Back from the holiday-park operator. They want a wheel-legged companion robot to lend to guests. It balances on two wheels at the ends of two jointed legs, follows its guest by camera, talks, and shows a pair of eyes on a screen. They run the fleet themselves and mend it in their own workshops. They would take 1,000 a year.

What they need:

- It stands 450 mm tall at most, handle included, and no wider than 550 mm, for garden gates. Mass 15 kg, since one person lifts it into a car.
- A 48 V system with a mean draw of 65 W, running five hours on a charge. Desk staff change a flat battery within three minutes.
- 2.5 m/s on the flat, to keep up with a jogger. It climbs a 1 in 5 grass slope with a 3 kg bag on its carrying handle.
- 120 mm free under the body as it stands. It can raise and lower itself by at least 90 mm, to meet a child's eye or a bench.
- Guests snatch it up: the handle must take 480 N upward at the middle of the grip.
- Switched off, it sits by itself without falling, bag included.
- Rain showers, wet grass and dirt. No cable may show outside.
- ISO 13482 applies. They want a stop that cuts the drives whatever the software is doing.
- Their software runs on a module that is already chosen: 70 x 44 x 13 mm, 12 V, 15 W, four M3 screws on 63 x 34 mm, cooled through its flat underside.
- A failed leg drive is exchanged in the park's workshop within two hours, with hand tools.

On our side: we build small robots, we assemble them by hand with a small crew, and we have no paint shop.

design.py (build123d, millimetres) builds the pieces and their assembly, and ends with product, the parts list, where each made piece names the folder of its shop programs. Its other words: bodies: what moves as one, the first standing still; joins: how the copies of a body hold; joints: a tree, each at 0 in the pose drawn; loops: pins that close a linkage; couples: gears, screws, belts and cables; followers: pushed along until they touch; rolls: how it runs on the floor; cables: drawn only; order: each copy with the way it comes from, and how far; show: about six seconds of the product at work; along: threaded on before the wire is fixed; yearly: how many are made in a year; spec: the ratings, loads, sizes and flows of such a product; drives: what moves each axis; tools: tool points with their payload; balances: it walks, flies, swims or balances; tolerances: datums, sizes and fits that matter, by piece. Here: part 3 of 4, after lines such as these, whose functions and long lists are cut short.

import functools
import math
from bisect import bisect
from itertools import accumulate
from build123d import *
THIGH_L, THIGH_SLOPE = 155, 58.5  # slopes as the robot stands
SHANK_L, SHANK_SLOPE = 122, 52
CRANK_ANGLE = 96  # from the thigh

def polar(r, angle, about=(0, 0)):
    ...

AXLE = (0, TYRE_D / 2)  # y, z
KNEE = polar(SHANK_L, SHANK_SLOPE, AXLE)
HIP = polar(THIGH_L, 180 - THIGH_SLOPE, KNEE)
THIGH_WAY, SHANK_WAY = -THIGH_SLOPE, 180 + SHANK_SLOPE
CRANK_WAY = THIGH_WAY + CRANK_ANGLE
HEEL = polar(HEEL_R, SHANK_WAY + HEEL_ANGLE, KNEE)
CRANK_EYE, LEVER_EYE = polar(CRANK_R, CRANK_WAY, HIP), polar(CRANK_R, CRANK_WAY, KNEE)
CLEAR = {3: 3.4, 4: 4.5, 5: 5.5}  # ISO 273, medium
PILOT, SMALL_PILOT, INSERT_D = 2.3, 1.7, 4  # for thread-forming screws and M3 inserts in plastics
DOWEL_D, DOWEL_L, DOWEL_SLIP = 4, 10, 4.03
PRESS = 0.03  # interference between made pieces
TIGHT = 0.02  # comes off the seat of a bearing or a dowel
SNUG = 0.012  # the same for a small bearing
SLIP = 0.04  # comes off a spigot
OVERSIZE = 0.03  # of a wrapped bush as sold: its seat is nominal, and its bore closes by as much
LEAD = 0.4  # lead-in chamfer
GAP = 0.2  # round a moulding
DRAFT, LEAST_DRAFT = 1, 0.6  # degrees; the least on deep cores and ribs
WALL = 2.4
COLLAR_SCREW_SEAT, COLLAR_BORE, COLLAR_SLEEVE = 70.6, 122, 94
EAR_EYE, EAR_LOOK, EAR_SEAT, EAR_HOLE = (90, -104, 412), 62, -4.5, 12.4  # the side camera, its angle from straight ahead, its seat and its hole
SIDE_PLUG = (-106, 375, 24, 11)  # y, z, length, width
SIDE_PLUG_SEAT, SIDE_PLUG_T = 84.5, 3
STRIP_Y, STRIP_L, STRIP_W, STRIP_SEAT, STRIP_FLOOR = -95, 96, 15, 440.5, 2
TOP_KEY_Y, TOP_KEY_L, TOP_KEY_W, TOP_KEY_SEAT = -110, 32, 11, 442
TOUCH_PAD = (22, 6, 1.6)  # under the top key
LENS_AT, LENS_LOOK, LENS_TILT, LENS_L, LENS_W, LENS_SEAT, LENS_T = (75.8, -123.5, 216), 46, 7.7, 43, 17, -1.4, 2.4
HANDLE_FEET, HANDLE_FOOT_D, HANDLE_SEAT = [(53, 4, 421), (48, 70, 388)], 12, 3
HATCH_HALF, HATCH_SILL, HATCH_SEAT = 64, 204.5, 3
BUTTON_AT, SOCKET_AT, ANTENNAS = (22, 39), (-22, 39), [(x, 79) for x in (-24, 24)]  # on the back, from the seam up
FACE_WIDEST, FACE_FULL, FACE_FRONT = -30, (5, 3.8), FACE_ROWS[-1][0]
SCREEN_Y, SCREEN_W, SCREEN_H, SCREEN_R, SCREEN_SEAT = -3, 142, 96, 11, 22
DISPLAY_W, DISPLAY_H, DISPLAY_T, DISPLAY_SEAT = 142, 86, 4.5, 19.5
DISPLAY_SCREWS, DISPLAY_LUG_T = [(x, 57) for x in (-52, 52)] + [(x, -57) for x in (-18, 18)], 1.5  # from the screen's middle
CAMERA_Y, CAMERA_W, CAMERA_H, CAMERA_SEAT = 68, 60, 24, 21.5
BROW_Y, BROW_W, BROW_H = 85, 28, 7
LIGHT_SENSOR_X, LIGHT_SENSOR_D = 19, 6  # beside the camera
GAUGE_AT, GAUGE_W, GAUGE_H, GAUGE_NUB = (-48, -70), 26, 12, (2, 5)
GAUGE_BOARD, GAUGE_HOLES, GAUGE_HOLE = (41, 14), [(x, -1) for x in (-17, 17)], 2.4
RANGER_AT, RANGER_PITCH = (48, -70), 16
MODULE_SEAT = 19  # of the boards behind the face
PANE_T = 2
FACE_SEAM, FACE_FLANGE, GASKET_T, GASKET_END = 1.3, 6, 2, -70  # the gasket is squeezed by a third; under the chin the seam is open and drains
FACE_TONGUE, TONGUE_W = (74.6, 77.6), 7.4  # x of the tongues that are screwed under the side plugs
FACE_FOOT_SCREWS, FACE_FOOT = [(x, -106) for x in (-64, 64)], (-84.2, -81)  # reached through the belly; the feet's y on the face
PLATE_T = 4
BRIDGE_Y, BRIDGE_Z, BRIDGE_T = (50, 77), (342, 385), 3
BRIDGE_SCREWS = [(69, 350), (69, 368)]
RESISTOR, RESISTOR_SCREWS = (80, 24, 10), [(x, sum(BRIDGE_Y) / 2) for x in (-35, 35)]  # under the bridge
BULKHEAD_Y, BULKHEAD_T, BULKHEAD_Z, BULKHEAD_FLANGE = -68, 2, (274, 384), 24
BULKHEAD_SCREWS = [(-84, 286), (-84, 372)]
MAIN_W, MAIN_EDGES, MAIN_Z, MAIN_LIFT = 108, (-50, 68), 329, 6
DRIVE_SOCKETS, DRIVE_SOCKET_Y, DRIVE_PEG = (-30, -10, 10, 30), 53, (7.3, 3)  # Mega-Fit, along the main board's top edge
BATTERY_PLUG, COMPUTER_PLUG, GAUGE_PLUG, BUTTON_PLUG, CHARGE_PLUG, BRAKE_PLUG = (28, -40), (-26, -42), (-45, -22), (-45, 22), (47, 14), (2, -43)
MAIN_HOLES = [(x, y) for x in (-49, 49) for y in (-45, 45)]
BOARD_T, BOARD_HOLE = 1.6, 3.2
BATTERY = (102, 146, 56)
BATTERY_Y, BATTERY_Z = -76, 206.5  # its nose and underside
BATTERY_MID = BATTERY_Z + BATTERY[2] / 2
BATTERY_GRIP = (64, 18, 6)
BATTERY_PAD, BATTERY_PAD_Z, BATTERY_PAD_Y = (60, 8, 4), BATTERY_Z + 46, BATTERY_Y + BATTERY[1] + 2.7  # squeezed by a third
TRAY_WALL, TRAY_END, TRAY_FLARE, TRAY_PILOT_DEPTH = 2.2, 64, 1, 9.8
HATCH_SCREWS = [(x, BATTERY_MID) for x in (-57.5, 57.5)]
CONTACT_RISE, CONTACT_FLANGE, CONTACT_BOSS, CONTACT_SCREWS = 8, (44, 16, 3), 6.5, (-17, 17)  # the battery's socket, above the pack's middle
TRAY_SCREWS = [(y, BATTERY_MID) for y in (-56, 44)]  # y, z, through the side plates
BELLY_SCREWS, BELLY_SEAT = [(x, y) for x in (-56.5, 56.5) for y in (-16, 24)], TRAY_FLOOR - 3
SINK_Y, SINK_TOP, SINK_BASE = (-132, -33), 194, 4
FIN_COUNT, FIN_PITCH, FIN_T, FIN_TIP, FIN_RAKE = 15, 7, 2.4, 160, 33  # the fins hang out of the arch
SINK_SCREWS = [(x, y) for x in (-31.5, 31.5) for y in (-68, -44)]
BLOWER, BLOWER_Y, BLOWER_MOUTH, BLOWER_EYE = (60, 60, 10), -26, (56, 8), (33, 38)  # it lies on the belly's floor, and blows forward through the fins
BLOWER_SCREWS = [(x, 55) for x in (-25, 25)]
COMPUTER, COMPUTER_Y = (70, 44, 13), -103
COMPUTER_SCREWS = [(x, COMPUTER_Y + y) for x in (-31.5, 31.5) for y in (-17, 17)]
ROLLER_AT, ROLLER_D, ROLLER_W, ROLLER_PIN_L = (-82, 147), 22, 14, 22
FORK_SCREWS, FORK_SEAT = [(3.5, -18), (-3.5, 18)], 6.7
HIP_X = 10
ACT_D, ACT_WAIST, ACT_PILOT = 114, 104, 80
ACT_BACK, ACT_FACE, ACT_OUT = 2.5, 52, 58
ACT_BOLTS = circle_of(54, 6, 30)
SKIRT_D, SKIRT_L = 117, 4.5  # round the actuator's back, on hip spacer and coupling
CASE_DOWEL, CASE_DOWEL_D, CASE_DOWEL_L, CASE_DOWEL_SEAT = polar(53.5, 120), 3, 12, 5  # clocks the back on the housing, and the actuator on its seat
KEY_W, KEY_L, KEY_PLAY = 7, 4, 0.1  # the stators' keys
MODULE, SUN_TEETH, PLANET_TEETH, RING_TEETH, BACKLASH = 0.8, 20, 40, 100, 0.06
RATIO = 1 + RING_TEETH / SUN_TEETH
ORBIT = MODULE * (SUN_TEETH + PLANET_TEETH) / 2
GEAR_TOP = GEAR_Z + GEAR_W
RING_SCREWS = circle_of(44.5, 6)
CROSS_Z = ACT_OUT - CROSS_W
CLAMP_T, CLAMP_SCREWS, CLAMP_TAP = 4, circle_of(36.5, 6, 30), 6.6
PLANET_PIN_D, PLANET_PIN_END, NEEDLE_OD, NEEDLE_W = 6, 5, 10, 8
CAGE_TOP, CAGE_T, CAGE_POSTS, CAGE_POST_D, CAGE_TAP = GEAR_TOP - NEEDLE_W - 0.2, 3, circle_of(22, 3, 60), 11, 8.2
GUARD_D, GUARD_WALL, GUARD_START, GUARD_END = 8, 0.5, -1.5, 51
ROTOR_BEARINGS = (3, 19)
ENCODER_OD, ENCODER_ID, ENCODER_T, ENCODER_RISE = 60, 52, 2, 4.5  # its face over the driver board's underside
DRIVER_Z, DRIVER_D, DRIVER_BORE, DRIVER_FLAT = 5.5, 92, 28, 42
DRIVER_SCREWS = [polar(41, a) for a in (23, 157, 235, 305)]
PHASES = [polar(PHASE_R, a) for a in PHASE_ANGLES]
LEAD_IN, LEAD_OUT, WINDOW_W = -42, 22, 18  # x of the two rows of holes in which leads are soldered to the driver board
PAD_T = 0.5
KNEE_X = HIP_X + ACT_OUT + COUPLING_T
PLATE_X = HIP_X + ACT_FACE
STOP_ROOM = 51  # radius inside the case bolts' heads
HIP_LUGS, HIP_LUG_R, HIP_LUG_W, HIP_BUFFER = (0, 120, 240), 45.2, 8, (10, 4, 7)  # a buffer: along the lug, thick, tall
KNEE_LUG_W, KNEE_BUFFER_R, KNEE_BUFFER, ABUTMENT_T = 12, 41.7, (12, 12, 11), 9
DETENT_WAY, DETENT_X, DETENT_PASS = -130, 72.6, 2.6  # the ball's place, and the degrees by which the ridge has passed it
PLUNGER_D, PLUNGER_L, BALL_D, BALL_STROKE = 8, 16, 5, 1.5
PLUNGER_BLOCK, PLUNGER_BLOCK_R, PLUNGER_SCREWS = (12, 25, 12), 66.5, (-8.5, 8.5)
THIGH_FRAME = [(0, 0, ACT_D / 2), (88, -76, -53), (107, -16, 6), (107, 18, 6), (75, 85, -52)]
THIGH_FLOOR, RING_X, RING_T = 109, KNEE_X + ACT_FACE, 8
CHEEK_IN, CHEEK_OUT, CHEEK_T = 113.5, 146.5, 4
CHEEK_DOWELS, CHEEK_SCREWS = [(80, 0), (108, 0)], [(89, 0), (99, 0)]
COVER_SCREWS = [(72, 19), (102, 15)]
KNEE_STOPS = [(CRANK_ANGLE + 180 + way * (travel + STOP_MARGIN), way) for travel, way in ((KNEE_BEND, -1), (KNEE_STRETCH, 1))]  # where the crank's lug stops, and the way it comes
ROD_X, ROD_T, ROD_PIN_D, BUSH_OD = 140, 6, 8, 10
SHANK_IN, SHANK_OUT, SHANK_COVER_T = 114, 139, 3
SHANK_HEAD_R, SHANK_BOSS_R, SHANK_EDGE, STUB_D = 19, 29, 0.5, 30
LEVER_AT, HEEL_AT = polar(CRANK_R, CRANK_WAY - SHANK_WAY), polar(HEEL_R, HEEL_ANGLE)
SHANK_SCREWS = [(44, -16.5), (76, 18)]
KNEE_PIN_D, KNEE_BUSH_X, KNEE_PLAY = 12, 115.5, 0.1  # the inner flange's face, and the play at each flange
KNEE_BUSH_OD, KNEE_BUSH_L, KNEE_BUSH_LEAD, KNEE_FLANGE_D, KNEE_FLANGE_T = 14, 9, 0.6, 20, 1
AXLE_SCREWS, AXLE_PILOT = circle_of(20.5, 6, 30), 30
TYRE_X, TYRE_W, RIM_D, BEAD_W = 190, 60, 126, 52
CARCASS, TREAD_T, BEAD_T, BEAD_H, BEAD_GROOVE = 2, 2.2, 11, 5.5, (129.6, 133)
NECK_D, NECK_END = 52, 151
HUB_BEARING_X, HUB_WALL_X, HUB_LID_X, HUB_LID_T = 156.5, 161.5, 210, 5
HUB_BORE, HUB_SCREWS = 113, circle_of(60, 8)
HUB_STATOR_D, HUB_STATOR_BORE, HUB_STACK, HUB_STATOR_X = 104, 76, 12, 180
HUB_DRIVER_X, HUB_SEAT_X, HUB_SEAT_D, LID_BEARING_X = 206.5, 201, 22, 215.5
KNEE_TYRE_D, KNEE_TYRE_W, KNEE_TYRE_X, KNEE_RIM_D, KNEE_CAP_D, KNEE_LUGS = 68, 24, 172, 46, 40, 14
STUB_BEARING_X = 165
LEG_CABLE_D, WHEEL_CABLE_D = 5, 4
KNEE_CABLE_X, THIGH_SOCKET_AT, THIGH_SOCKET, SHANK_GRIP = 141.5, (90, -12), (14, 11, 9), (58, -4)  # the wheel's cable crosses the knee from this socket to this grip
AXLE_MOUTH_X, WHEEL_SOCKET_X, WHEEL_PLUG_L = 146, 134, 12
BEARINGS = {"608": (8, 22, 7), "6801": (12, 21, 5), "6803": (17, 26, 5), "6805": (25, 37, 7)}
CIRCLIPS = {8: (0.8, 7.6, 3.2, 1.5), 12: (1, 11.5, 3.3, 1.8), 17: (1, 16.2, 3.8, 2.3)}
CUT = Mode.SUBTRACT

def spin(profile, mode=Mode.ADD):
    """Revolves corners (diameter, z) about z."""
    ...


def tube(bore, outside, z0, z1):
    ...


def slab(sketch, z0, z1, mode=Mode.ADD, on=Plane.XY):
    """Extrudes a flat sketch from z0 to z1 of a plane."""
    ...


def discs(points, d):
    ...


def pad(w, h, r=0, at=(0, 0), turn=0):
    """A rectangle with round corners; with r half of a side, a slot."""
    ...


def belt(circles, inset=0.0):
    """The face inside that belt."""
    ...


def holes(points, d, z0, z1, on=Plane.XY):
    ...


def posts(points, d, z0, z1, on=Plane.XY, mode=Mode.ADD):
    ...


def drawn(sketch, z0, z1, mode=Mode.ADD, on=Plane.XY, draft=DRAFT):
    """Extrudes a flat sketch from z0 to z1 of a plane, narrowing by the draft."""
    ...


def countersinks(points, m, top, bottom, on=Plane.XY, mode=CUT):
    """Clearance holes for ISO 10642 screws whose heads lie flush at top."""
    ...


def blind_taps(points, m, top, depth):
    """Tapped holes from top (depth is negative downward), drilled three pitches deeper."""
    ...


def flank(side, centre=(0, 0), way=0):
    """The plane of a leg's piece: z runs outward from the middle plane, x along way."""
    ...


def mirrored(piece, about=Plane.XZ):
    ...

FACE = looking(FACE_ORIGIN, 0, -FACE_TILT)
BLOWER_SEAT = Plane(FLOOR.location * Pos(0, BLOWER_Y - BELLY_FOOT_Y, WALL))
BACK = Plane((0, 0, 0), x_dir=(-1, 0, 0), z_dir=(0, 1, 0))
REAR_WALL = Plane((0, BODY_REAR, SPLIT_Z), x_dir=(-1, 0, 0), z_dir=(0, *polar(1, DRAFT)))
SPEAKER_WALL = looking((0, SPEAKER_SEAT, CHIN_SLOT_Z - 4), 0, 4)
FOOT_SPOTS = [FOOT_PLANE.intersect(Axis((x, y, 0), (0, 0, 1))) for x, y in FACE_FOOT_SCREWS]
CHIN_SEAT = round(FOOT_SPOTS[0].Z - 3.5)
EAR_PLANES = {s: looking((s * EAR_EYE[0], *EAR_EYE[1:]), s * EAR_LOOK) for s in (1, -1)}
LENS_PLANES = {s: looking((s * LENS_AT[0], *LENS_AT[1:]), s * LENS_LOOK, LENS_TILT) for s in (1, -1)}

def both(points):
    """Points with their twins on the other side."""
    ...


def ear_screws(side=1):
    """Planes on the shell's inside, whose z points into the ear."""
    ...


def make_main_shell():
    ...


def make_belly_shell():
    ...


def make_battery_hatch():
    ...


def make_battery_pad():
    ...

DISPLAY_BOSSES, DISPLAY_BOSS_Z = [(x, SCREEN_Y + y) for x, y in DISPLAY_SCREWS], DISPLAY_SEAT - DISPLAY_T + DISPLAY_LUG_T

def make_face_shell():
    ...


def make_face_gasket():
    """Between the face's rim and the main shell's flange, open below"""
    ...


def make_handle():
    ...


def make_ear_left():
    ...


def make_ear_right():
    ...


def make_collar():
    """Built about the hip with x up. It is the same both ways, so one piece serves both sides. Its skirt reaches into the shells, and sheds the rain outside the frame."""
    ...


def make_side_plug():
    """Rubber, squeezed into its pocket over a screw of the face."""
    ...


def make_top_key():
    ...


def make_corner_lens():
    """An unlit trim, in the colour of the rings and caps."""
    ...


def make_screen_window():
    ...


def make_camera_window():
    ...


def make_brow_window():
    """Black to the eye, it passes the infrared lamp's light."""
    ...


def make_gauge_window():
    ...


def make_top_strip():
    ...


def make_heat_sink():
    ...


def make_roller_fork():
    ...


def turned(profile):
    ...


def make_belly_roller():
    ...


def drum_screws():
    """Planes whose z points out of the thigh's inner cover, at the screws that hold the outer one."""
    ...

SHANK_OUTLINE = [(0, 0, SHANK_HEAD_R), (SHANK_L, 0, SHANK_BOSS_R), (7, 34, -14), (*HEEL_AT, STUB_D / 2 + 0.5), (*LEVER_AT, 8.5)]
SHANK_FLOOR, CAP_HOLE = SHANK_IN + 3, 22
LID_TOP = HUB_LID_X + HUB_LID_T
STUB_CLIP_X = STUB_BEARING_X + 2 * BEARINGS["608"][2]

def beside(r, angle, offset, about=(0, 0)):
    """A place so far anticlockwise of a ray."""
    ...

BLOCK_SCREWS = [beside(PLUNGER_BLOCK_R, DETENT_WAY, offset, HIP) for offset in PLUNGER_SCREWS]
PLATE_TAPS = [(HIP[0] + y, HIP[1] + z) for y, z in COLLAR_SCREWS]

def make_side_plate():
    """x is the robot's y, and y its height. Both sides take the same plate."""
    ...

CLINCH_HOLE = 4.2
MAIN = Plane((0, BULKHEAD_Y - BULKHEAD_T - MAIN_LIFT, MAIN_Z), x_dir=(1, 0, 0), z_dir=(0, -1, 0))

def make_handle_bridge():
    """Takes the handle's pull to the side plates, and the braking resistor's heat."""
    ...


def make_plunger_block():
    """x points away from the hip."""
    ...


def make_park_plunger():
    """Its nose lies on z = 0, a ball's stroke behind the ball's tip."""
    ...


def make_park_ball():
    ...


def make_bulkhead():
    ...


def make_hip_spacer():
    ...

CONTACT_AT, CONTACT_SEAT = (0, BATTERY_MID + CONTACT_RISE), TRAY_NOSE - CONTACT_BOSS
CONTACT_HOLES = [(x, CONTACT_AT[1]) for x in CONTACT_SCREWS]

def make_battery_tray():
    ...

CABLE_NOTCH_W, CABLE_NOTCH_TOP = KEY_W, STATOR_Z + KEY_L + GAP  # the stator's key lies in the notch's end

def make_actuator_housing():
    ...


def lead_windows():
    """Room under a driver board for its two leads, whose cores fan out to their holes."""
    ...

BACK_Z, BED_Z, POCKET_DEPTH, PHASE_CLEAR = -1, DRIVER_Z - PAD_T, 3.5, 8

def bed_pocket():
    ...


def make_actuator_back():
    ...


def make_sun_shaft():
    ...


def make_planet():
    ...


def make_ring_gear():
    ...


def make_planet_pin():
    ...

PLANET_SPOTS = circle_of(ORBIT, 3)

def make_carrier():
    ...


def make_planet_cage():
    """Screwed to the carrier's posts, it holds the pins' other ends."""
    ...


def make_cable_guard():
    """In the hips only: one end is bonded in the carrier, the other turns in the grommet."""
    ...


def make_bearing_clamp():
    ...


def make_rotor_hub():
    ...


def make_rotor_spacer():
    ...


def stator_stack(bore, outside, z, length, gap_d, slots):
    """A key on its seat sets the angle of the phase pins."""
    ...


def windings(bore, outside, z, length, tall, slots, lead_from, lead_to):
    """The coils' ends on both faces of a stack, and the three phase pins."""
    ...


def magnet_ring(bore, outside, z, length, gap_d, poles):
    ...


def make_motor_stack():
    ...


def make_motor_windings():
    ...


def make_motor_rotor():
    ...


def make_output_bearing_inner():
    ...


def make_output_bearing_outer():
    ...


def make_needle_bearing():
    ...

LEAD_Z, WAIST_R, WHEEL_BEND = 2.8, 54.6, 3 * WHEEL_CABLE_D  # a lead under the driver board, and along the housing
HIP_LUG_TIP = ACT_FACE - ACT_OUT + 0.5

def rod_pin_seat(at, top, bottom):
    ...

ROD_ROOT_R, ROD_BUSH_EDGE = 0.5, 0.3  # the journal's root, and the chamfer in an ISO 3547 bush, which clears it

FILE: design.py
def make_rod_bush():
    with BuildPart() as bush:
        spin(tube(ROD_PIN_D + 0.05, BUSH_OD + OVERSIZE, ROD_X, ROD_X + ROD_T))
        chamfer(bush.edges().filter_by(GeomType.CIRCLE).group_by(SortBy.RADIUS)[0], ROD_BUSH_EDGE)
    return bush.part


def buffer(length, thick, tall):
    with BuildPart() as block:
        slab(pad(length, thick), 0, tall)
    return block.part


GROMMET_D, GROMMET_SEAT = 23, GUARD_START - 0.5


def make_hip_grommet():
    """It sits in the actuator's back, centres the guard's end, and keeps the leg's cable off its edge."""
    seat, face = GROMMET_SEAT, BACK_Z - 3
    return turned([(6.8, seat), (GUARD_D + GAP, seat), (GUARD_D + GAP, 0), (GUARD_D + 1, 0.4), (15, 0.4), (15, 1.2), (19 - GAP, 1.2), (19 - GAP, BACK_Z), (GROMMET_D, BACK_Z), (GROMMET_D, face), (11, face), (7.8, face + 0.8)])


# ================================================================ thigh and shank
RING_TOP = RING_X + RING_T
KNEE_HOLE, KNEE_BOSS_X, CHEEK_HOLE, COVER_TAP = 10, KNEE_BUSH_X - KNEE_PLAY, 9, 7
THIGH_POCKETS = [[(75, -16, 4.5), (103, -13, 4), (75, -13.5, 4.5)], [(82, 13.5, 4), (93, 13.5, 4), (92, 21, 4), (82, 23, 4)]]
THIGH_SLOT_WAY = -50
THIGH_SLOT, THIGH_SLOT_FLOOR = (18, CABLE_NOTCH_W, 3.5, polar(5.5, THIGH_SLOT_WAY, (WAIST_R, 0)), THIGH_SLOT_WAY), RING_X - 0.5  # the wheel's lead comes up here


def abutments():
    """They back the knee's buffers."""
    blocks = [pad(30, ABUTMENT_T, 0, beside(KNEE_BUFFER_R, angle, way * (KNEE_LUG_W / 2 + KNEE_BUFFER[1] + ABUTMENT_T / 2)), angle) for angle, way in KNEE_STOPS]
    return (Sketch() + blocks) & (discs([(0, 0)], 2 * STOP_ROOM - 0.4) - discs([(0, 0)], ACT_PILOT + 0.6))


@functools.cache
def make_thigh_left():
    with BuildPart() as thigh:
        slab(belt(THIGH_FRAME), RING_X, RING_TOP)
        slab((belt(THIGH_FRAME) & pad(100, 120, 0, (102, 0))) - discs([(0, 0)], ACT_D + 3), THIGH_FLOOR, RING_X)
        with BuildSketch(Plane.XY.offset(THIGH_FLOOR)):  # inner cheek of the knee's fork
            add(belt([(107, -16, 6), (THIGH_L, 0, 17), (107, 18, 6)]))
        extrude(amount=CHEEK_IN - THIGH_FLOOR)
        posts([(THIGH_L, 0)], KNEE_FLANGE_D, CHEEK_IN, KNEE_BOSS_X)
        slab(pad(39, 13, 6.5, (93.5, 0)), RING_TOP, CHEEK_OUT)  # carries the outer cheek
        slab(abutments(), RING_TOP, CHEEK_OUT)
        for pocket in THIGH_POCKETS:
            slab(belt(pocket), CHEEK_IN, RING_TOP, CUT)
        slab(pad(*THIGH_SLOT), THIGH_SLOT_FLOOR, RING_TOP, CUT)
        holes([(0, 0)], ACT_PILOT, RING_X, RING_TOP)
        holes(ACT_BOLTS, CLEAR[3], RING_X, RING_TOP)
        holes([(THIGH_L, 0)], KNEE_HOLE, THIGH_FLOOR, RING_TOP)
        holes(CHEEK_DOWELS, DOWEL_D - TIGHT, CHEEK_OUT - CHEEK_HOLE, CHEEK_OUT)
        holes(CHEEK_DOWELS, DOWEL_D - 0.2, CHEEK_OUT - CHEEK_HOLE - 1, CHEEK_OUT)
        blind_taps(CHEEK_SCREWS, 4, CHEEK_OUT, -CHEEK_HOLE)
        blind_taps(COVER_SCREWS, 3, THIGH_FLOOR, COVER_TAP)
    return thigh.part


def make_thigh_right():
    return mirrored(make_thigh_left())


CHEEK_EYE = KNEE_PIN_D + TIGHT


def make_knee_cheek():
    with BuildPart() as cheek:
        slab(belt([(CHEEK_DOWELS[0][0], 0, 7.5), (THIGH_L, 0, 10.5)]), CHEEK_OUT, CHEEK_OUT + CHEEK_T)
        holes([(THIGH_L, 0)], CHEEK_EYE, CHEEK_OUT, CHEEK_OUT + CHEEK_T)
        holes(CHEEK_DOWELS, DOWEL_SLIP, CHEEK_OUT, CHEEK_OUT + CHEEK_T)
        countersinks(CHEEK_SCREWS, 4, CHEEK_OUT + CHEEK_T, CHEEK_OUT)
    return cheek.part


KNEE_COLLAR_X, KNEE_PIN_END = SHANK_OUT + KNEE_PLAY, CHEEK_OUT + CHEEK_T
KNEE_JOURNAL = KNEE_PIN_D - 0.03  # f7, for the bushes
KNEE_PIN = [(0, THIGH_FLOOR + 0.2), (KNEE_HOLE - 1, THIGH_FLOOR + 0.2), (KNEE_HOLE + PRESS, THIGH_FLOOR + 1), (KNEE_HOLE + PRESS, KNEE_BOSS_X), (KNEE_JOURNAL, KNEE_BOSS_X), (KNEE_JOURNAL, KNEE_COLLAR_X),
            (16, KNEE_COLLAR_X), (16, CHEEK_OUT - GAP), (KNEE_JOURNAL, CHEEK_OUT - GAP), (KNEE_JOURNAL, KNEE_PIN_END - 0.5), (KNEE_PIN_D - 1, KNEE_PIN_END), (0, KNEE_PIN_END)]


def make_knee_pin():
    return turned(KNEE_PIN)

def make_knee_bush():
    lead = KNEE_BUSH_LEAD * math.tan(math.radians(20))
    with BuildPart() as bush:
        with Locations((0, 0, KNEE_FLANGE_T - KNEE_BUSH_L)):
            Cylinder((KNEE_BUSH_OD + OVERSIZE) / 2, KNEE_BUSH_L, align=(Align.CENTER, Align.CENTER, Align.MIN))
        chamfer(bush.edges().filter_by(GeomType.CIRCLE).sort_by(Axis.Z)[0], KNEE_BUSH_LEAD, lead, reference=bush.faces().filter_by(GeomType.CYLINDER)[0])
        Cylinder(KNEE_FLANGE_D / 2, KNEE_FLANGE_T, align=(Align.CENTER, Align.CENTER, Align.MIN))
        Cylinder((KNEE_PIN_D + 0.05) / 2, 3 * KNEE_BUSH_L, mode=Mode.SUBTRACT)
        fillet(bush.edges().filter_by(GeomType.CIRCLE).group_by(Axis.Z)[-1].sort_by(SortBy.RADIUS)[0], 0.9 * KNEE_FLANGE_T)  # the bend
        with Locations((0, -KNEE_FLANGE_D / 2, 0)):
            Box(0.1 + 0.008 * KNEE_BUSH_OD, KNEE_FLANGE_D, 3 * KNEE_BUSH_L, mode=Mode.SUBTRACT)  # the joint
    return bush.part


KNEE_SEAT_D, KNEE_SEATS = KNEE_FLANGE_D + 2, (KNEE_BUSH_X + KNEE_FLANGE_T, SHANK_OUT - KNEE_FLANGE_T)
STUB_SEAT_D, AXLE_SCREW_SEAT = 10, SHANK_IN + 5
SHANK_BOLTS, COUNTERBORE = [(SHANK_L + x, y) for x, y in AXLE_SCREWS], 8


def shank_pocket():
    return belt([(28, -3, 6), (66, -13, 6), (86, -15, 6), (86, 6, 6), (30, 9, 6)]) + pad(40, 11, 5.5, (SHANK_L - 20, 0))


@functools.cache
def make_shank_left():
    with BuildPart() as shank:
        slab(belt(SHANK_OUTLINE), SHANK_IN, SHANK_OUT)
        chamfer(shank.edges().filter_by(Axis.Z, reverse=True), SHANK_EDGE)
        slab(shank_pocket() + discs([(SHANK_L, 0)], AXLE_PILOT), SHANK_FLOOR, SHANK_OUT, CUT)
        holes([(SHANK_L, 0)], CAP_HOLE, SHANK_IN, SHANK_OUT)
        (low, high), bore, mouth = KNEE_SEATS, KNEE_BUSH_OD, KNEE_BUSH_OD + 2 * KNEE_FLANGE_T  # H7
        spin([(0, SHANK_IN), (KNEE_SEAT_D, SHANK_IN), (KNEE_SEAT_D, low), (mouth, low), (bore, low + KNEE_FLANGE_T), (bore, high - KNEE_FLANGE_T), (mouth, high), (KNEE_SEAT_D, high), (KNEE_SEAT_D, SHANK_OUT), (0, SHANK_OUT)], CUT)
        rod_pin_seat(LEVER_AT, SHANK_OUT, SHANK_IN)
        holes([HEEL_AT], STUB_SEAT_D, SHANK_IN, SHANK_OUT)
        holes(SHANK_BOLTS, CLEAR[4], SHANK_IN, SHANK_OUT)
        holes(SHANK_BOLTS, COUNTERBORE, SHANK_IN, AXLE_SCREW_SEAT)
        blind_taps(SHANK_SCREWS, 3, SHANK_OUT, -COVER_TAP)
    return shank.part


def make_shank_right():
    return mirrored(make_shank_left())


KNEE_STUB = [(0, 123), (STUB_SEAT_D - 1, 123), (STUB_SEAT_D + PRESS, 124), (STUB_SEAT_D + PRESS, SHANK_OUT), (STUB_D - 1, SHANK_OUT), (STUB_D, SHANK_OUT + 0.5), (STUB_D, 150), (STUB_D - 4, 158), (STUB_D - 8, 160), (12, 160), (12, STUB_BEARING_X), (8, STUB_BEARING_X), (8, STUB_CLIP_X),
             (7.6, STUB_CLIP_X), (7.6, STUB_CLIP_X + 0.9), (8, STUB_CLIP_X + 0.9), (8, STUB_CLIP_X + 2.1), (7.2, STUB_CLIP_X + 2.5), (0, STUB_CLIP_X + 2.5)]
STUB_KNURL = (SHANK_OUT - 8, SHANK_OUT - 1)  # holds it in the shank


def make_knee_wheel_axle():
    return turned(KNEE_STUB)


KNEE_HUB_IN, KNEE_HUB_OUT = KNEE_TYRE_X - KNEE_TYRE_W / 2 + 1, KNEE_TYRE_X + KNEE_TYRE_W / 2 + 1
KNEE_HUB_OUTSIDE = [(KNEE_RIM_D - 1.6, KNEE_HUB_IN), (KNEE_RIM_D, KNEE_HUB_IN + 0.8), (KNEE_RIM_D, KNEE_HUB_OUT - 2), (49, KNEE_HUB_OUT - 2), (49, KNEE_HUB_OUT - 1), (46, KNEE_HUB_OUT)]
KNEE_HUB_INSIDE = [(22 + 2 * LEAD, KNEE_HUB_OUT), (22 - SNUG, KNEE_HUB_OUT - LEAD), (22 - SNUG, STUB_BEARING_X), (18, STUB_BEARING_X), (18, KNEE_HUB_IN)]


def make_knee_wheel_hub():
    return turned(KNEE_HUB_OUTSIDE + KNEE_HUB_INSIDE)


# ================================================================ hub motor
LID_CLIP_X = LID_BEARING_X + BEARINGS["6803"][2]
SEAT_END, AXLE_END, AXLE_BORE, AXLE_BORE_END = HUB_SEAT_X + 10, LID_CLIP_X + 2.5, 10, 194
AXLE_OUTSIDE = [(AXLE_PILOT - 1, SHANK_OUT - 3), (AXLE_PILOT - SLIP, SHANK_OUT - 2.5), (AXLE_PILOT - SLIP, SHANK_OUT), (NECK_D, SHANK_OUT), (NECK_D, NECK_END), (28, NECK_END), (28, HUB_BEARING_X - 0.8), (27, HUB_BEARING_X),
                (25, HUB_BEARING_X), (25, HUB_SEAT_X - 0.8), (24.2, HUB_SEAT_X), (HUB_SEAT_D + PRESS, HUB_SEAT_X), (HUB_SEAT_D + PRESS, SEAT_END - 0.8), (HUB_SEAT_D - 0.8, SEAT_END), (19.6, SEAT_END), (19.6, LID_BEARING_X),
                (17, LID_BEARING_X), (17, LID_CLIP_X), (16.2, LID_CLIP_X), (16.2, LID_CLIP_X + 1.1), (17, LID_CLIP_X + 1.1), (17, AXLE_END - LEAD), (16.2, AXLE_END)]
AXLE_INSIDE = [(0, AXLE_END), (0, AXLE_BORE_END), (AXLE_BORE, AXLE_BORE_END), (AXLE_BORE, AXLE_MOUTH_X), (22, AXLE_MOUTH_X), (22, SHANK_OUT - 3)]
AXLE_KNURL = (HUB_SEAT_X + 0.5, HUB_SEAT_X + 6)  # takes the stator's torque
AXLE_SLOT = (20, 6.5, 184)  # length, width, middle


def make_wheel_axle():
    with BuildPart() as axle:
        spin(AXLE_OUTSIDE + AXLE_INSIDE)
        holes(AXLE_SCREWS, 4, SHANK_OUT, NECK_END)
        slab(pad(AXLE_SLOT[1], AXLE_SLOT[0], AXLE_SLOT[1] / 2, (0, AXLE_SLOT[2])), -20, -3, CUT, Plane.YZ)  # lets the cable out
    return axle.part


BEAD_IN, MAGNET_X, MAGNET_L = TYRE_X - BEAD_W / 2, HUB_STATOR_X - 1, HUB_STACK + 2
HUB_FLOOR, WELL = HUB_BEARING_X + BEARINGS["6805"][2] + 1.5, (116, BEAD_IN + BEAD_T, HUB_LID_X - 8)
HUB_SHELL_OUTSIDE = [(NECK_D, NECK_END + 1), (NECK_D, HUB_WALL_X), (132.4, HUB_WALL_X), (134, HUB_WALL_X + 0.8), (134, BEAD_IN), (RIM_D, BEAD_IN), (RIM_D, WELL[1]), WELL[:2], WELL[::2], (RIM_D, WELL[2]), (RIM_D, HUB_LID_X - LEAD), (RIM_D - 2 * LEAD, HUB_LID_X)]
HUB_SHELL_INSIDE = [(HUB_BORE + 0.8, HUB_LID_X), (HUB_BORE, HUB_LID_X - 1), (HUB_BORE, MAGNET_X), (110, MAGNET_X), (110, HUB_FLOOR), (33, HUB_FLOOR), (33, HUB_FLOOR - 1.5), (37 - TIGHT, HUB_FLOOR - 1.5), (37 - TIGHT, NECK_END + 1 + LEAD), (37 + 2 * LEAD, NECK_END + 1)]


def make_hub_shell():
    with BuildPart() as shell:
        spin(HUB_SHELL_OUTSIDE + HUB_SHELL_INSIDE)
        holes(HUB_SCREWS, 3, WELL[2], HUB_LID_X)
    return shell.part


ORING_X, LID_NOSE, LID_ENCODER_X = HUB_LID_X - 2.5, HUB_LID_X - 5, HUB_DRIVER_X + ENCODER_RISE
HUB_LID_OUTSIDE = [(HUB_BORE - 1, LID_NOSE), (HUB_BORE - SLIP, LID_NOSE + 0.5), (HUB_BORE - SLIP, ORING_X - 1), (110.6, ORING_X - 1), (110.6, ORING_X + 1), (HUB_BORE - SLIP, ORING_X + 1), (HUB_BORE - SLIP, HUB_LID_X),
                   (RIM_D - 0.4, HUB_LID_X), (RIM_D - 0.4, LID_TOP), (34, LID_TOP), (34, LID_CLIP_X)]
HUB_LID_INSIDE = [(26 + 2 * LEAD, LID_CLIP_X), (26 - SNUG, LID_CLIP_X - LEAD), (26 - SNUG, LID_BEARING_X), (23, LID_BEARING_X), (23, LID_ENCODER_X + ENCODER_T), (ENCODER_OD + 0.1, LID_ENCODER_X + ENCODER_T),
                  (ENCODER_OD + 0.1, LID_ENCODER_X + 1), (106, LID_ENCODER_X + 1), (106, LID_NOSE)]


def make_hub_lid():
    with BuildPart() as lid:
        spin(HUB_LID_OUTSIDE + HUB_LID_INSIDE)
        holes(HUB_SCREWS, CLEAR[3], HUB_LID_X, LID_TOP)
    return lid.part


HUB_BED_X, CARRIER_WINDOW_X, HUB_PHASE_CLEAR = HUB_DRIVER_X - PAD_T, HUB_SEAT_X - 1.5, 6
STATOR_CARRIER_OUTSIDE = [(HUB_STATOR_BORE - 1, HUB_STATOR_X), (HUB_STATOR_BORE - 0.05, HUB_STATOR_X + 0.5), (HUB_STATOR_BORE - 0.05, HUB_STATOR_X + HUB_STACK), (77.5, HUB_STATOR_X + HUB_STACK), (77.5, HUB_SEAT_X),
                          (93, HUB_SEAT_X), (93, HUB_BED_X), (27, HUB_BED_X), (27, SEAT_END)]
STATOR_CARRIER_INSIDE = [(HUB_SEAT_D, SEAT_END), (HUB_SEAT_D, HUB_SEAT_X + LEAD), (HUB_SEAT_D + 2 * LEAD, HUB_SEAT_X), (71, HUB_SEAT_X), (71, HUB_STATOR_X)]


def carrier_windows():
    return lead_windows() + pad(20, WINDOW_W, 0, (-45, 0)) + pad(20, WINDOW_W, 0, (45, 0))


HUB_KEYWAY, HUB_KEYWAY_END = (16, KEY_W, 0, (HUB_STATOR_BORE / 2 - 1, 0)), HUB_STATOR_X + KEY_L + GAP


def make_stator_carrier():
    with BuildPart() as carrier:
        spin(STATOR_CARRIER_OUTSIDE + STATOR_CARRIER_INSIDE)
        slab(carrier_windows(), CARRIER_WINDOW_X, HUB_BED_X, CUT)
        slab(bed_pocket(), HUB_BED_X - POCKET_DEPTH, HUB_BED_X, CUT)
        slab(pad(*HUB_KEYWAY), HUB_STATOR_X, HUB_KEYWAY_END, CUT)
        holes(DRIVER_SCREWS, 3, HUB_SEAT_X, HUB_BED_X)
        holes(PHASES, HUB_PHASE_CLEAR, HUB_SEAT_X, HUB_BED_X)
    return carrier.part


def make_hub_motor_stack():
    return stator_stack(HUB_STATOR_BORE, HUB_STATOR_D, HUB_STATOR_X, HUB_STACK, HUB_STATOR_D, 36)


def make_hub_motor_windings():
    return windings(80, 100, HUB_STATOR_X, HUB_STACK, 5, 36, HUB_STATOR_X + HUB_STACK + 1, HUB_DRIVER_X + 3)


def make_hub_motor_rotor():
    return magnet_ring(HUB_STATOR_D + 1.2, HUB_BORE - 0.05, MAGNET_X, MAGNET_L, HUB_STATOR_D + 1.2, 42)


def make_axle_seal():
    return turned([(27.9, 0), (37, 0), (37, 4), (34, 4), (34, 1.2), (30, 1.2), (29.5, 3), (27.9, 3)])


def make_lid_cap():
    """Stretched over the lid's boss, it shuts the outer bearing in."""
    roof = AXLE_END + 0.8
    return turned([(0, roof), (33.4, roof), (33.4, LID_TOP), (36.6, LID_TOP), (36.6, roof + 0.6), (35, roof + 1.4), (0, roof + 1.4)])


def make_lid_o_ring():
    with BuildPart() as ring:
        Torus((110 + 1.5) / 2, 1.5 / 2)
    return ring.part


# ================================================================ boards and bought electrics
def make_main_board():
    with BuildPart() as board:
        slab(pad(MAIN_W, MAIN_EDGES[1] - MAIN_EDGES[0], 3, (0, sum(MAIN_EDGES) / 2)) - discs(MAIN_HOLES, BOARD_HOLE), 0, BOARD_T)
        holes([(x, DRIVE_SOCKET_Y + DRIVE_PEG[0]) for x in DRIVE_SOCKETS], DRIVE_PEG[1], 0, BOARD_T)
        holes([(BATTERY_PLUG[0] + x, BATTERY_PLUG[1]) for x in (-3.6, 3.6)], 4.5, 0, BOARD_T)  # XT60
    return board.part


def make_gauge_board():
    with BuildPart() as board:
        slab(pad(*GAUGE_BOARD, 1) - discs(GAUGE_HOLES, GAUGE_HOLE), 0, BOARD_T)
    return board.part


def module(w, h, t, *bodies):
    """A bought board or panel whose seat lies on z = 0, with (sketch, z0, z1) standing on it."""
    with BuildPart() as unit:
        slab(pad(w, h, 1.5), -t, 0)
        for body in bodies:
            slab(*body)
    return unit.part


def make_display():
    with BuildPart() as display:
        add(module(DISPLAY_W, DISPLAY_H, DISPLAY_T, (pad(90, 50, 2), -2 * DISPLAY_T, -DISPLAY_T)))
        for x, y in DISPLAY_SCREWS:
            slab(pad(6, 20, 3, (x, y - math.copysign(7, y))), -DISPLAY_T, DISPLAY_LUG_T - DISPLAY_T)
        holes(DISPLAY_SCREWS, GAUGE_HOLE, -DISPLAY_T, 0)
    return display.part


def make_front_camera():
    lamp = BROW_Y - CAMERA_Y
    return module(46, 22, 1.6, (pad(24, 12, 1.5, (0, lamp - 2)), -1.6, 0), (pad(16, 3, 0.5, (0, lamp)), 0, 2), (discs([(0, 0)], 14), 0, 4.5), (discs([(0, 0)], 8), 4.5, 5.5),
                  (discs([(LIGHT_SENSOR_X, 0)], LIGHT_SENSOR_D), 0, 4))


def make_side_camera():
    return turned([(0, -1.6), (16, -1.6), (16, 0), (12, 0), (12, 2.5), (0, 2.5)])


def make_range_sensor():
    return module(32, 16, 1.6, (discs([(s * RANGER_PITCH / 2, 0) for s in (-1, 1)], 9), 0, 5.5))


def make_microphone_bar():
    return module(64, 12, 3)


def make_loudspeaker():
    return module(40, 14, 3, (pad(22, 10, 2), -5, -3))


def make_antenna():
    return module(40, 12, 0.6)


def make_blower():
    """It draws from below, and blows out of the side that lies on y = 0."""
    with BuildPart() as blower:
        slab(pad(*BLOWER[:2], 1, (0, BLOWER[1] / 2)), 0, BLOWER[2])
        slab(discs([(0, BLOWER_EYE[0])], BLOWER_EYE[1]) + pad(BLOWER_MOUTH[0], BLOWER[1], 0, (0, BLOWER[1] / 2 - 9)), (BLOWER[2] - BLOWER_MOUTH[1]) / 2, (BLOWER[2] + BLOWER_MOUTH[1]) / 2, CUT)
        holes([(0, BLOWER_EYE[0])], BLOWER_EYE[1], 0, 2)
        holes(BLOWER_SCREWS, PILOT, 0, BLOWER[2])
        posts([(0, BLOWER_EYE[0])], 20, 1.5, BLOWER[2] - 0.5)  # its wheel
    return blower.part


def make_braking_resistor():
    length, width, tall = RESISTOR
    with BuildPart() as resistor:
        add(module(length, width, 2, (pad(length - 22, width, 1.5), -tall, -2)))
        holes([(x, 0) for x, _ in RESISTOR_SCREWS], CLEAR[3], -2, 0)
    return resistor.part


def make_thigh_socket():
    """Its mouth lies on z = 0, and its lead leaves toward -z."""
    length, wide, tall = THIGH_SOCKET
    with BuildPart() as socket:
        slab(pad(tall, wide, 1), -length, 0)
        slab(pad(tall - 2.4, wide - 2.4, 1), -8, 0, CUT)
    return socket.part


def make_thigh_plug():
    length, wide, tall = THIGH_SOCKET
    with BuildPart() as plug:
        slab(pad(tall - 2.3, wide - 2.3, 1), -7.5, 0)
        slab(pad(tall, wide - 1, 2), 0, length - 4)
        posts([(0, 0)], WHEEL_CABLE_D + 2, length - 4, length)
    return plug.part


def make_wheel_socket():
    """Bonded in the axle's bore, which it seals."""
    return turned([(0, WHEEL_SOCKET_X + 8), (11, WHEEL_SOCKET_X + 8), (11, WHEEL_SOCKET_X), (16, WHEEL_SOCKET_X), (16, AXLE_MOUTH_X), (AXLE_BORE - 0.1, AXLE_MOUTH_X), (AXLE_BORE - 0.1, AXLE_MOUTH_X + 6), (0, AXLE_MOUTH_X + 6)])


WHEEL_PLUG_X, WHEEL_PLUG_BOOT = WHEEL_SOCKET_X - WHEEL_PLUG_L / 2, 10


def make_wheel_plug():
    """Its cable leaves toward the knee."""
    with BuildPart() as plug:
        spin([(0, WHEEL_SOCKET_X - WHEEL_PLUG_L), (14, WHEEL_SOCKET_X - WHEEL_PLUG_L), (14, WHEEL_SOCKET_X), (11.05, WHEEL_SOCKET_X), (11.05, WHEEL_SOCKET_X + 7.5), (0, WHEEL_SOCKET_X + 7.5)])
        posts([(0, WHEEL_PLUG_X)], WHEEL_CABLE_D + 2, -WHEEL_PLUG_BOOT, 0, Plane.YZ)
    return plug.part


def make_computer():
    with BuildPart() as computer:
        slab(pad(*COMPUTER[:2], 2), 0, 4)  # heat spreader
        slab(pad(56, COMPUTER[1], 1), 4, 8)
        slab(pad(56, 12, 0, (0, 12)) + pad(56, 8, 0, (0, -14)), 8, COMPUTER[2])  # sockets
        holes([(x, y - COMPUTER_Y) for x, y in COMPUTER_SCREWS], CLEAR[3], 0, 4)
    return computer.part


def make_battery():
    with BuildPart() as pack:
        (wide, long, tall), (grip, reach, thick) = BATTERY, BATTERY_GRIP
        drawn(pad(wide, tall, 3), long, 0, draft=LEAST_DRAFT)
        chamfer(pack.edges().group_by(Axis.Z)[0], 1)
        slab((pad(grip, 2 * reach, 6, (0, long)) - pad(grip - 8, 2 * reach - 6, 3, (0, long))) & pad(grip, reach, 0, (0, long + reach / 2)), 0, thick, on=Plane.XZ)  # a loop for three fingers
        slab(pad(19, 9, 2, (0, CONTACT_RISE)), 0, 8, CUT)  # holds both poles
    return pack.part


def make_battery_socket():
    wall, flange = BATTERY_Y - CONTACT_SEAT, CONTACT_FLANGE[2]
    with BuildPart() as socket:
        add(module(*CONTACT_FLANGE, (pad(20, 10, 2), 0, wall - 0.5), (pad(18.6, 8.6, 2), 0, wall + 7), (pad(18, 8, 1), -9, -flange)))
        holes([(x, 0) for x in CONTACT_SCREWS], CLEAR[3], -flange, 0)
    return socket.part


def panel_part(thread, head, length):
    return turned([(0, -length), (thread, -length), (thread, 0), (head, 0), (head, 1.4), (head - 1.2, 2), (0, 2)])


def panel_nut(thread, flats):
    with BuildPart() as nut:
        with BuildSketch(Plane.XY.offset(-WALL - 3)):
            RegularPolygon(flats / 2, 6, major_radius=False)
            Circle(thread / 2, mode=CUT)
        extrude(amount=3)
    return nut.part


# ================================================================ standard parts
def bearing_ring(size, outer):
    bore, outside, width = BEARINGS[size]
    race = bore + 0.32 * (outside - bore)
    return turned(tube(race + 0.5, outside, 0, width) if outer else tube(bore, race, 0, width))


def circlip(shaft):
    """Its lugs point along x."""
    thick, groove, lug, back = CIRCLIPS[shaft]
    with BuildPart() as clip:
        with BuildSketch():
            with Locations((-0.2 * back, 0)):
                Circle(groove / 2 + 0.8 * back)
            with Locations((groove / 2, 0)):
                Rectangle(2 * lug, 0.7 * shaft)
            Circle(groove / 2 + lug, mode=Mode.INTERSECT)
            Circle(groove / 2, mode=CUT)
            Rectangle(shaft, 0.25 * shaft, align=(Align.MIN, Align.CENTER), mode=CUT)
        extrude(amount=thick)
    return clip.part


def screw(head, d, length):
    """Its origin is the middle of the face that bears on the work, or of a sunk head's top; the shank points to -z."""
    heads = {"cap": [(d, 0), (1.5 * d + 1, 0), (1.5 * d + 1, 0.9 * d), (1.3 * d + 1, d)], "button": [(d, 0), (1.9 * d, 0), (1.9 * d, 0.1 * d), (1.5 * d, 0.36 * d), (0.8 * d, 0.55 * d)],
             "sunk": [(d, -0.62 * d), (2.24 * d, 0)], "pan": [(d, 0), (1.9 * d, 0), (1.9 * d, 0.48 * d), (1.25 * d, 0.83 * d)]}[head]
    top = heads[-1][1]
    with BuildPart() as fastener:
        spin([(0, -length), (0.78 * d, -length), (d, 0.12 * d - length), *heads, (0, top)])
        with BuildSketch(Plane.XY.offset(top)):
            RegularPolygon((0.4 if head == "cap" else 0.33) * d, 6, major_radius=False)
        extrude(amount=-0.4 * d, mode=CUT)
    return fastener.part


def dowel(length, d=DOWEL_D):
    return turned([(0, 0), (d - 0.4, 0), (d, 0.6), (d, length - 0.6), (d - 0.4, length), (0, length)])


def make_clinch_nut():
    return turned([(3, -0.9), (CLINCH_HOLE, -0.9), (CLINCH_HOLE, 0), (6.3, 0), (6.3, 1.5), (3, 1.5)])


# ================================================================ where things stand
SIDES = {"left": 1, "right": -1}
HERE = [Location()]


def legs(centre, way=90, x=0):
    """A place on the left and on the right leg."""
    return [flank(side, centre, way).location * Pos(0, 0, x) for side in SIDES.values()]


def on(frames, z=0, points=((0, 0),), flip=False, turn=0):
    """The same points in each of the frames."""
    return [frame * Pos(*point, z) * Rot(180 * flip, 0, turn) for frame in frames for point in points]


def handed(frames, z, points, flip=False):
    """Points of a left piece, and those of its mirror image."""
    return [place for frame, side in zip(frames, SIDES.values()) for place in on([frame], z, [(x, side * y) for x, y in points], flip)]


def through_plates(points, x, flip=False):
    return handed(legs((0, 0), 0), x, points, flip)


def copies(piece, places):
    return [place * piece for place in places]


ON_FACE, ON_BACK, ON_MAIN = [FACE.location], [BACK.location], [MAIN.location]
THIGHS, SHANKS, HEELS = legs(HIP, THIGH_WAY), legs(KNEE, SHANK_WAY), legs(HEEL)
AXLES, WHEELS = legs(AXLE, SHANK_WAY), legs(AXLE, 65)
# The four actuators: left hip, right hip, left knee, right knee.
CASES = legs(HIP, 90, HIP_X) + legs(HIP, THIGH_WAY, KNEE_X)
OUTPUT_TURNS = [side * turn for turn in (THIGH_WAY - 90, CRANK_ANGLE) for side in SIDES.values()]
OUTPUTS = [case * Rot(0, 0, turn) for case, turn in zip(CASES, OUTPUT_TURNS)]
ROTORS = [case * Rot(0, 0, RATIO * turn + 180 / SUN_TEETH) for case, turn in zip(CASES, OUTPUT_TURNS)]
PLANET_RATIO = -RING_TEETH / PLANET_TEETH
PLANETS = [case * Pos(*polar(ORBIT, a)) * Rot(0, 0, (1 + PLANET_RATIO) * a) for case, turn in zip(CASES, OUTPUT_TURNS) for a in (turn, turn + 120, turn + 240)]
DRIVERS = on(CASES, DRIVER_Z) + on(AXLES, HUB_DRIVER_X)
ROD_PINS = legs(CRANK_EYE, CRANK_WAY) + legs(LEVER_EYE, CRANK_WAY)
HIP_BUFFERS = [thigh * Pos(*beside(HIP_LUG_R, way, k * (HIP_LUG_W + HIP_BUFFER[1]) / 2), HIP_X + ACT_OUT + HIP_LUG_TIP + GAP) * Rot(0, 0, way) for thigh in THIGHS for way in HIP_LUGS for k in (-1, 1)]
KNEE_BUFFERS = [thigh * Pos(*beside(KNEE_BUFFER_R, side * angle, side * way * (KNEE_LUG_W + KNEE_BUFFER[1]) / 2), CHEEK_OUT - GAP - KNEE_BUFFER[2]) * Rot(0, 0, side * angle)
                for thigh, side in zip(THIGHS, SIDES.values()) for angle, way in KNEE_STOPS]
BLOCKS = legs(polar(PLUNGER_BLOCK_R, DETENT_WAY, HIP), DETENT_WAY, PLATE_X + PLATE_T)
PLUNGERS = [place * Rot(0, 90, 0) for place in legs(polar(SKIRT_D / 2 + GAP + BALL_STROKE, DETENT_WAY, HIP), DETENT_WAY, DETENT_X)]
THIGH_SOCKETS = [place * Rot(0, 90, 0) for place in handed(THIGHS, KNEE_CABLE_X, [THIGH_SOCKET_AT])]
BRIDGE_UNDER = BRIDGE_Z[1] - BRIDGE_T
GAUGE = on(ON_FACE, MODULE_SEAT - BOARD_T, [GAUGE_AT])
PANEL_PARTS = on([REAR_WALL.location], 0, [BUTTON_AT, SOCKET_AT])
DRUM_SCREWS = [frame * Plane((p.origin.X, side * p.origin.Y, p.origin.Z), z_dir=(p.z_dir.X, side * p.z_dir.Y, 0)).location for frame, side in zip(THIGHS, SIDES.values()) for p in drum_screws()]

if __name__ == "__main__":
    assembly = Compound(children=[
        *copies(make_hip_spacer(), legs(HIP)[:1]),  # Hip spacer
        *copies(make_side_plate(), [Plane.YZ.offset(x).location for x in (PLATE_X, -PLATE_X - PLATE_T)]),  # Side plate
        *copies(screw("cap", 3, 65), on(CASES[:2], ACT_FACE + PLATE_T, ACT_BOLTS) + on(THIGHS, RING_TOP, ACT_BOLTS)),  # Case bolt
        *copies(make_plunger_block(), BLOCKS),  # Plunger block
        *copies(screw("button", 3, 10), through_plates(BLOCK_SCREWS, PLATE_X, True)),  # Block screw
        *copies(make_park_plunger(), PLUNGERS),  # Park plunger
        *copies(make_park_ball(), PLUNGERS),  # Park ball
        *copies(make_handle_bridge(), HERE),  # Handle bridge
        *copies(make_clinch_nut(), through_plates(BRIDGE_SCREWS, PLATE_X - BRIDGE_T, True) + on(HERE, BRIDGE_Z[1], RESISTOR_SCREWS)),  # Bridge nut
        *copies(screw("button", 3, 10), through_plates(BRIDGE_SCREWS, PLATE_X + PLATE_T)),  # Bridge screw
        *copies(make_braking_resistor(), on(HERE, BRIDGE_UNDER, [(0, sum(BRIDGE_Y) / 2)])),  # Braking resistor
        *copies(screw("button", 3, 8), on(HERE, BRIDGE_UNDER - 2, RESISTOR_SCREWS, True)),  # Resistor screw
        *copies(make_bulkhead(), HERE),  # Bulkhead
        *copies(make_clinch_nut(), through_plates(BULKHEAD_SCREWS, PLATE_X - BULKHEAD_T, True)),  # Clinch nut
        *copies(screw("button", 3, 8), through_plates(BULKHEAD_SCREWS, PLATE_X + PLATE_T)),  # Bulkhead screw
        *copies(turned(tube(3, CLINCH_HOLE, 0, 8)), on(ON_MAIN, -8, MAIN_HOLES)),  # Standoff
        *copies(make_main_board(), ON_MAIN),  # Main board
        *copies(screw("button", 3, 6), on(ON_MAIN, BOARD_T, MAIN_HOLES)),  # Main board screw
        *copies(make_battery_tray(), HERE),  # Battery tray
        *copies(screw("pan", 2.9, 13), through_plates(TRAY_SCREWS, PLATE_X + PLATE_T)),  # Tray screw
        *copies(make_battery_socket(), on(ON_BACK, CONTACT_SEAT, [CONTACT_AT])),  # Battery socket
        *copies(screw("pan", 2.9, 9.5), on(ON_BACK, CONTACT_SEAT - CONTACT_FLANGE[2], CONTACT_HOLES, True)),  # Socket screw
        *copies(make_battery(), on(ON_BACK, BATTERY_Y, [(0, BATTERY_MID)])),  # Battery
        *copies(make_battery_hatch(), HERE),  # Battery hatch
        *copies(make_battery_pad(), on(ON_BACK, BATTERY_PAD_Y - BATTERY_PAD[2], [(0, BATTERY_PAD_Z)])),  # Battery pad
        *copies(turned(tube(3, INSERT_D, -5, 0)), on(ON_BACK, TRAY_END, HATCH_SCREWS)),  # Hatch insert
        *copies(screw("cap", 3, 8), on(ON_BACK, TRAY_END + HATCH_SEAT, HATCH_SCREWS)),  # Hatch screw

        *copies(make_main_shell(), HERE),  # Main shell
        *copies(make_handle(), HERE),  # Handle
        *copies(turned(tube(5, 6, -8, 0)), [Pos(*foot) * Rot(180, 0, 0) for foot in both(HANDLE_FEET)]),  # Handle insert
        *copies(screw("button", 5, 12), on(HERE, HANDLE_FEET[0][2] - HANDLE_SEAT, both([HANDLE_FEET[0][:2]]), True)),  # Handle screw
        *copies(screw("button", 5, 16), on(HERE, BRIDGE_UNDER, both([HANDLE_FEET[1][:2]]), True)),  # Lifting screw
        *copies(make_ear_left(), HERE),  # Ear left
        *copies(make_ear_right(), HERE),  # Ear right
        *copies(screw("sunk", 3, 8), on([plane.location for side in SIDES.values() for plane in ear_screws(side)], flip=True)),  # Ear screw
        *copies(make_side_camera(), on([plane.location for plane in EAR_PLANES.values()], EAR_SEAT)),  # Side camera
        *copies(make_side_plug(), legs(SIDE_PLUG[:2], 0, SIDE_PLUG_SEAT)),  # Side plug
        *copies(make_top_strip(), on(HERE, STRIP_SEAT, [(0, STRIP_Y)])),  # Top strip
        *copies(make_top_key(), on(HERE, TOP_KEY_SEAT, [(0, TOP_KEY_Y)])),  # Top key
        *copies(module(*TOUCH_PAD), on(HERE, TOP_KEY_SEAT, [(0, TOP_KEY_Y)])),  # Touch sensor
        *copies(make_microphone_bar(), on(HERE, STRIP_SEAT - STRIP_FLOOR, [(0, STRIP_Y)])),  # Microphone bar
        *copies(make_antenna(), on([REAR_WALL.location], -WALL, ANTENNAS)),  # Antenna
        *copies(panel_part(16, 18, 16), PANEL_PARTS[:1]),  # Power button

        *copies(panel_nut(16, 19), PANEL_PARTS[:1]),  # Button nut
        *copies(panel_part(12, 15, 16), PANEL_PARTS[1:]),  # Charge socket
        *copies(panel_nut(12, 15), PANEL_PARTS[1:]),  # Socket nut
        *copies(make_collar(), legs(HIP)),  # Collar
        *copies(screw("cap", 3, 8), through_plates(PLATE_TAPS, COLLAR_SCREW_SEAT)),  # Collar screw

        *copies(make_face_shell(), ON_FACE),  # Face shell
        *copies(make_face_gasket(), on(ON_FACE, -GASKET_T)),  # Face gasket
        *copies(turned(tube(3, INSERT_D, -3, 0)), legs(SIDE_PLUG[:2], 0, FACE_TONGUE[1]) + on([Pos(spot) for spot in FOOT_SPOTS], 0.1, flip=True)),  # Face insert
        *copies(screw("sunk", 3, 12), legs(SIDE_PLUG[:2], 0, SIDE_PLUG_SEAT)),  # Brow screw
        *copies(screw("cap", 3, 8), on(HERE, CHIN_SEAT, FACE_FOOT_SCREWS, True)),  # Chin screw
        *copies(make_screen_window(), on(ON_FACE, SCREEN_SEAT, [(0, SCREEN_Y)])),  # Screen window
        *copies(make_display(), on(ON_FACE, DISPLAY_SEAT, [(0, SCREEN_Y)])),  # Display
        *copies(screw("pan", 2.2, 6.5), on(ON_FACE, DISPLAY_SEAT - DISPLAY_T, DISPLAY_BOSSES, True)),  # Display screw
        *copies(make_camera_window(), on(ON_FACE, CAMERA_SEAT, [(0, CAMERA_Y)])),  # Camera window
        *copies(make_brow_window(), on(ON_FACE, CAMERA_SEAT, [(0, BROW_Y)])),  # Brow window
        *copies(make_front_camera(), on(ON_FACE, MODULE_SEAT, [(0, CAMERA_Y)])),  # Front camera
        *copies(make_range_sensor(), on(ON_FACE, MODULE_SEAT, [RANGER_AT])),  # Range sensor
        *copies(make_gauge_window(), on(ON_FACE, FACE_FRONT - PANE_T, [GAUGE_AT])),  # Gauge window
        *copies(make_gauge_board(), GAUGE),  # Gauge board
        *copies(screw("pan", 2.2, 6.5), on(GAUGE, 0, GAUGE_HOLES, True)),  # Gauge screw

        *copies(make_belly_shell(), HERE),  # Belly shell
        *copies(screw("pan", 2.9, 13), on(HERE, BELLY_SEAT, BELLY_SCREWS, True)),  # Belly screw
        *copies(make_corner_lens(), on([plane.location for plane in LENS_PLANES.values()], LENS_SEAT)),  # Corner lens
        *copies(make_loudspeaker(), [SPEAKER_WALL.location]),  # Loudspeaker
        *copies(make_blower(), [BLOWER_SEAT.location]),  # Blower
        *copies(screw("pan", 2.9, 9.5), on([BLOWER_SEAT.location], -WALL, BLOWER_SCREWS, True)),  # Blower screw
        *copies(make_heat_sink(), HERE),  # Heat sink
        *copies(screw("button", 3, 6), on(HERE, SINK_TOP + WALL, SINK_SCREWS)),  # Sink screw
        *copies(make_computer(), on(HERE, SINK_TOP, [(0, COMPUTER_Y)])),  # Computer
        *copies(screw("button", 3, 8), on(HERE, SINK_TOP + 4, COMPUTER_SCREWS)),  # Computer screw
        *copies(make_roller_fork(), [Pos(0, *ROLLER_AT)]),  # Roller fork
        *copies(screw("cap", 3, 40), on([Pos(0, ROLLER_AT[0])], FIN_TIP - FORK_SEAT, FORK_SCREWS, True)),  # Fork screw
        *copies(make_belly_roller(), legs(ROLLER_AT)[:1]),  # Belly roller
        *copies(dowel(ROLLER_PIN_L), legs(ROLLER_AT, 0, -ROLLER_PIN_L / 2)[:1]),  # Roller pin

        *copies(make_actuator_housing(), CASES),  # Actuator housing
        *copies(make_output_bearing_outer(), on(CASES, CROSS_Z)),  # Output bearing outer
        *copies(make_output_bearing_inner(), on(CASES, CROSS_Z)),  # Output bearing inner
        *copies(make_bearing_clamp(), CASES),  # Bearing clamp
        *copies(screw("sunk", 3, 10), on(CASES, CROSS_Z - CLAMP_T, CLAMP_SCREWS, True)),  # Clamp screw
        *copies(make_carrier(), OUTPUTS),  # Carrier
        *copies(make_cable_guard(), OUTPUTS[:2]),  # Cable guard
        *copies(make_planet(), PLANETS),  # Planet
        *copies(make_needle_bearing(), on(PLANETS, GEAR_TOP - NEEDLE_W)),  # Needle bearing
        *copies(make_planet_pin(), on(OUTPUTS, 0, PLANET_SPOTS)),  # Planet pin
        *copies(make_planet_cage(), OUTPUTS),  # Planet cage
        *copies(screw("button", 4, 10), on(OUTPUTS, CAGE_TOP - CAGE_T, CAGE_POSTS, True)),  # Cage screw
        *copies(make_ring_gear(), CASES),  # Ring gear
        *copies(screw("sunk", 3, 12), on(CASES, ACT_FACE, RING_SCREWS)),  # Ring screw
        *copies(make_motor_stack(), CASES),  # Motor stator
        *copies(make_motor_windings(), CASES),  # Motor windings
        *copies(make_motor_rotor(), ROTORS),  # Motor rotor
        *copies(make_rotor_hub(), ROTORS),  # Rotor hub
        *copies(make_sun_shaft(), ROTORS),  # Sun shaft
        *copies(circlip(12), on(ROTORS, ROTOR_BEARINGS[0] - CIRCLIPS[12][0])),  # Rotor circlip
        *copies(bearing_ring("6801", True), [case * Pos(0, 0, z) for case in CASES for z in ROTOR_BEARINGS]),  # Rotor bearing outer
        *copies(bearing_ring("6801", False), [case * Pos(0, 0, z) for case in CASES for z in ROTOR_BEARINGS]),  # Rotor bearing inner
        *copies(make_rotor_spacer(), CASES),  # Rotor spacer
        *copies(make_actuator_back(), CASES),  # Actuator back
        *copies(dowel(CASE_DOWEL_L, CASE_DOWEL_D), on(CASES, ACT_BACK + CASE_DOWEL_SEAT - CASE_DOWEL_L, [CASE_DOWEL])),  # Case dowel
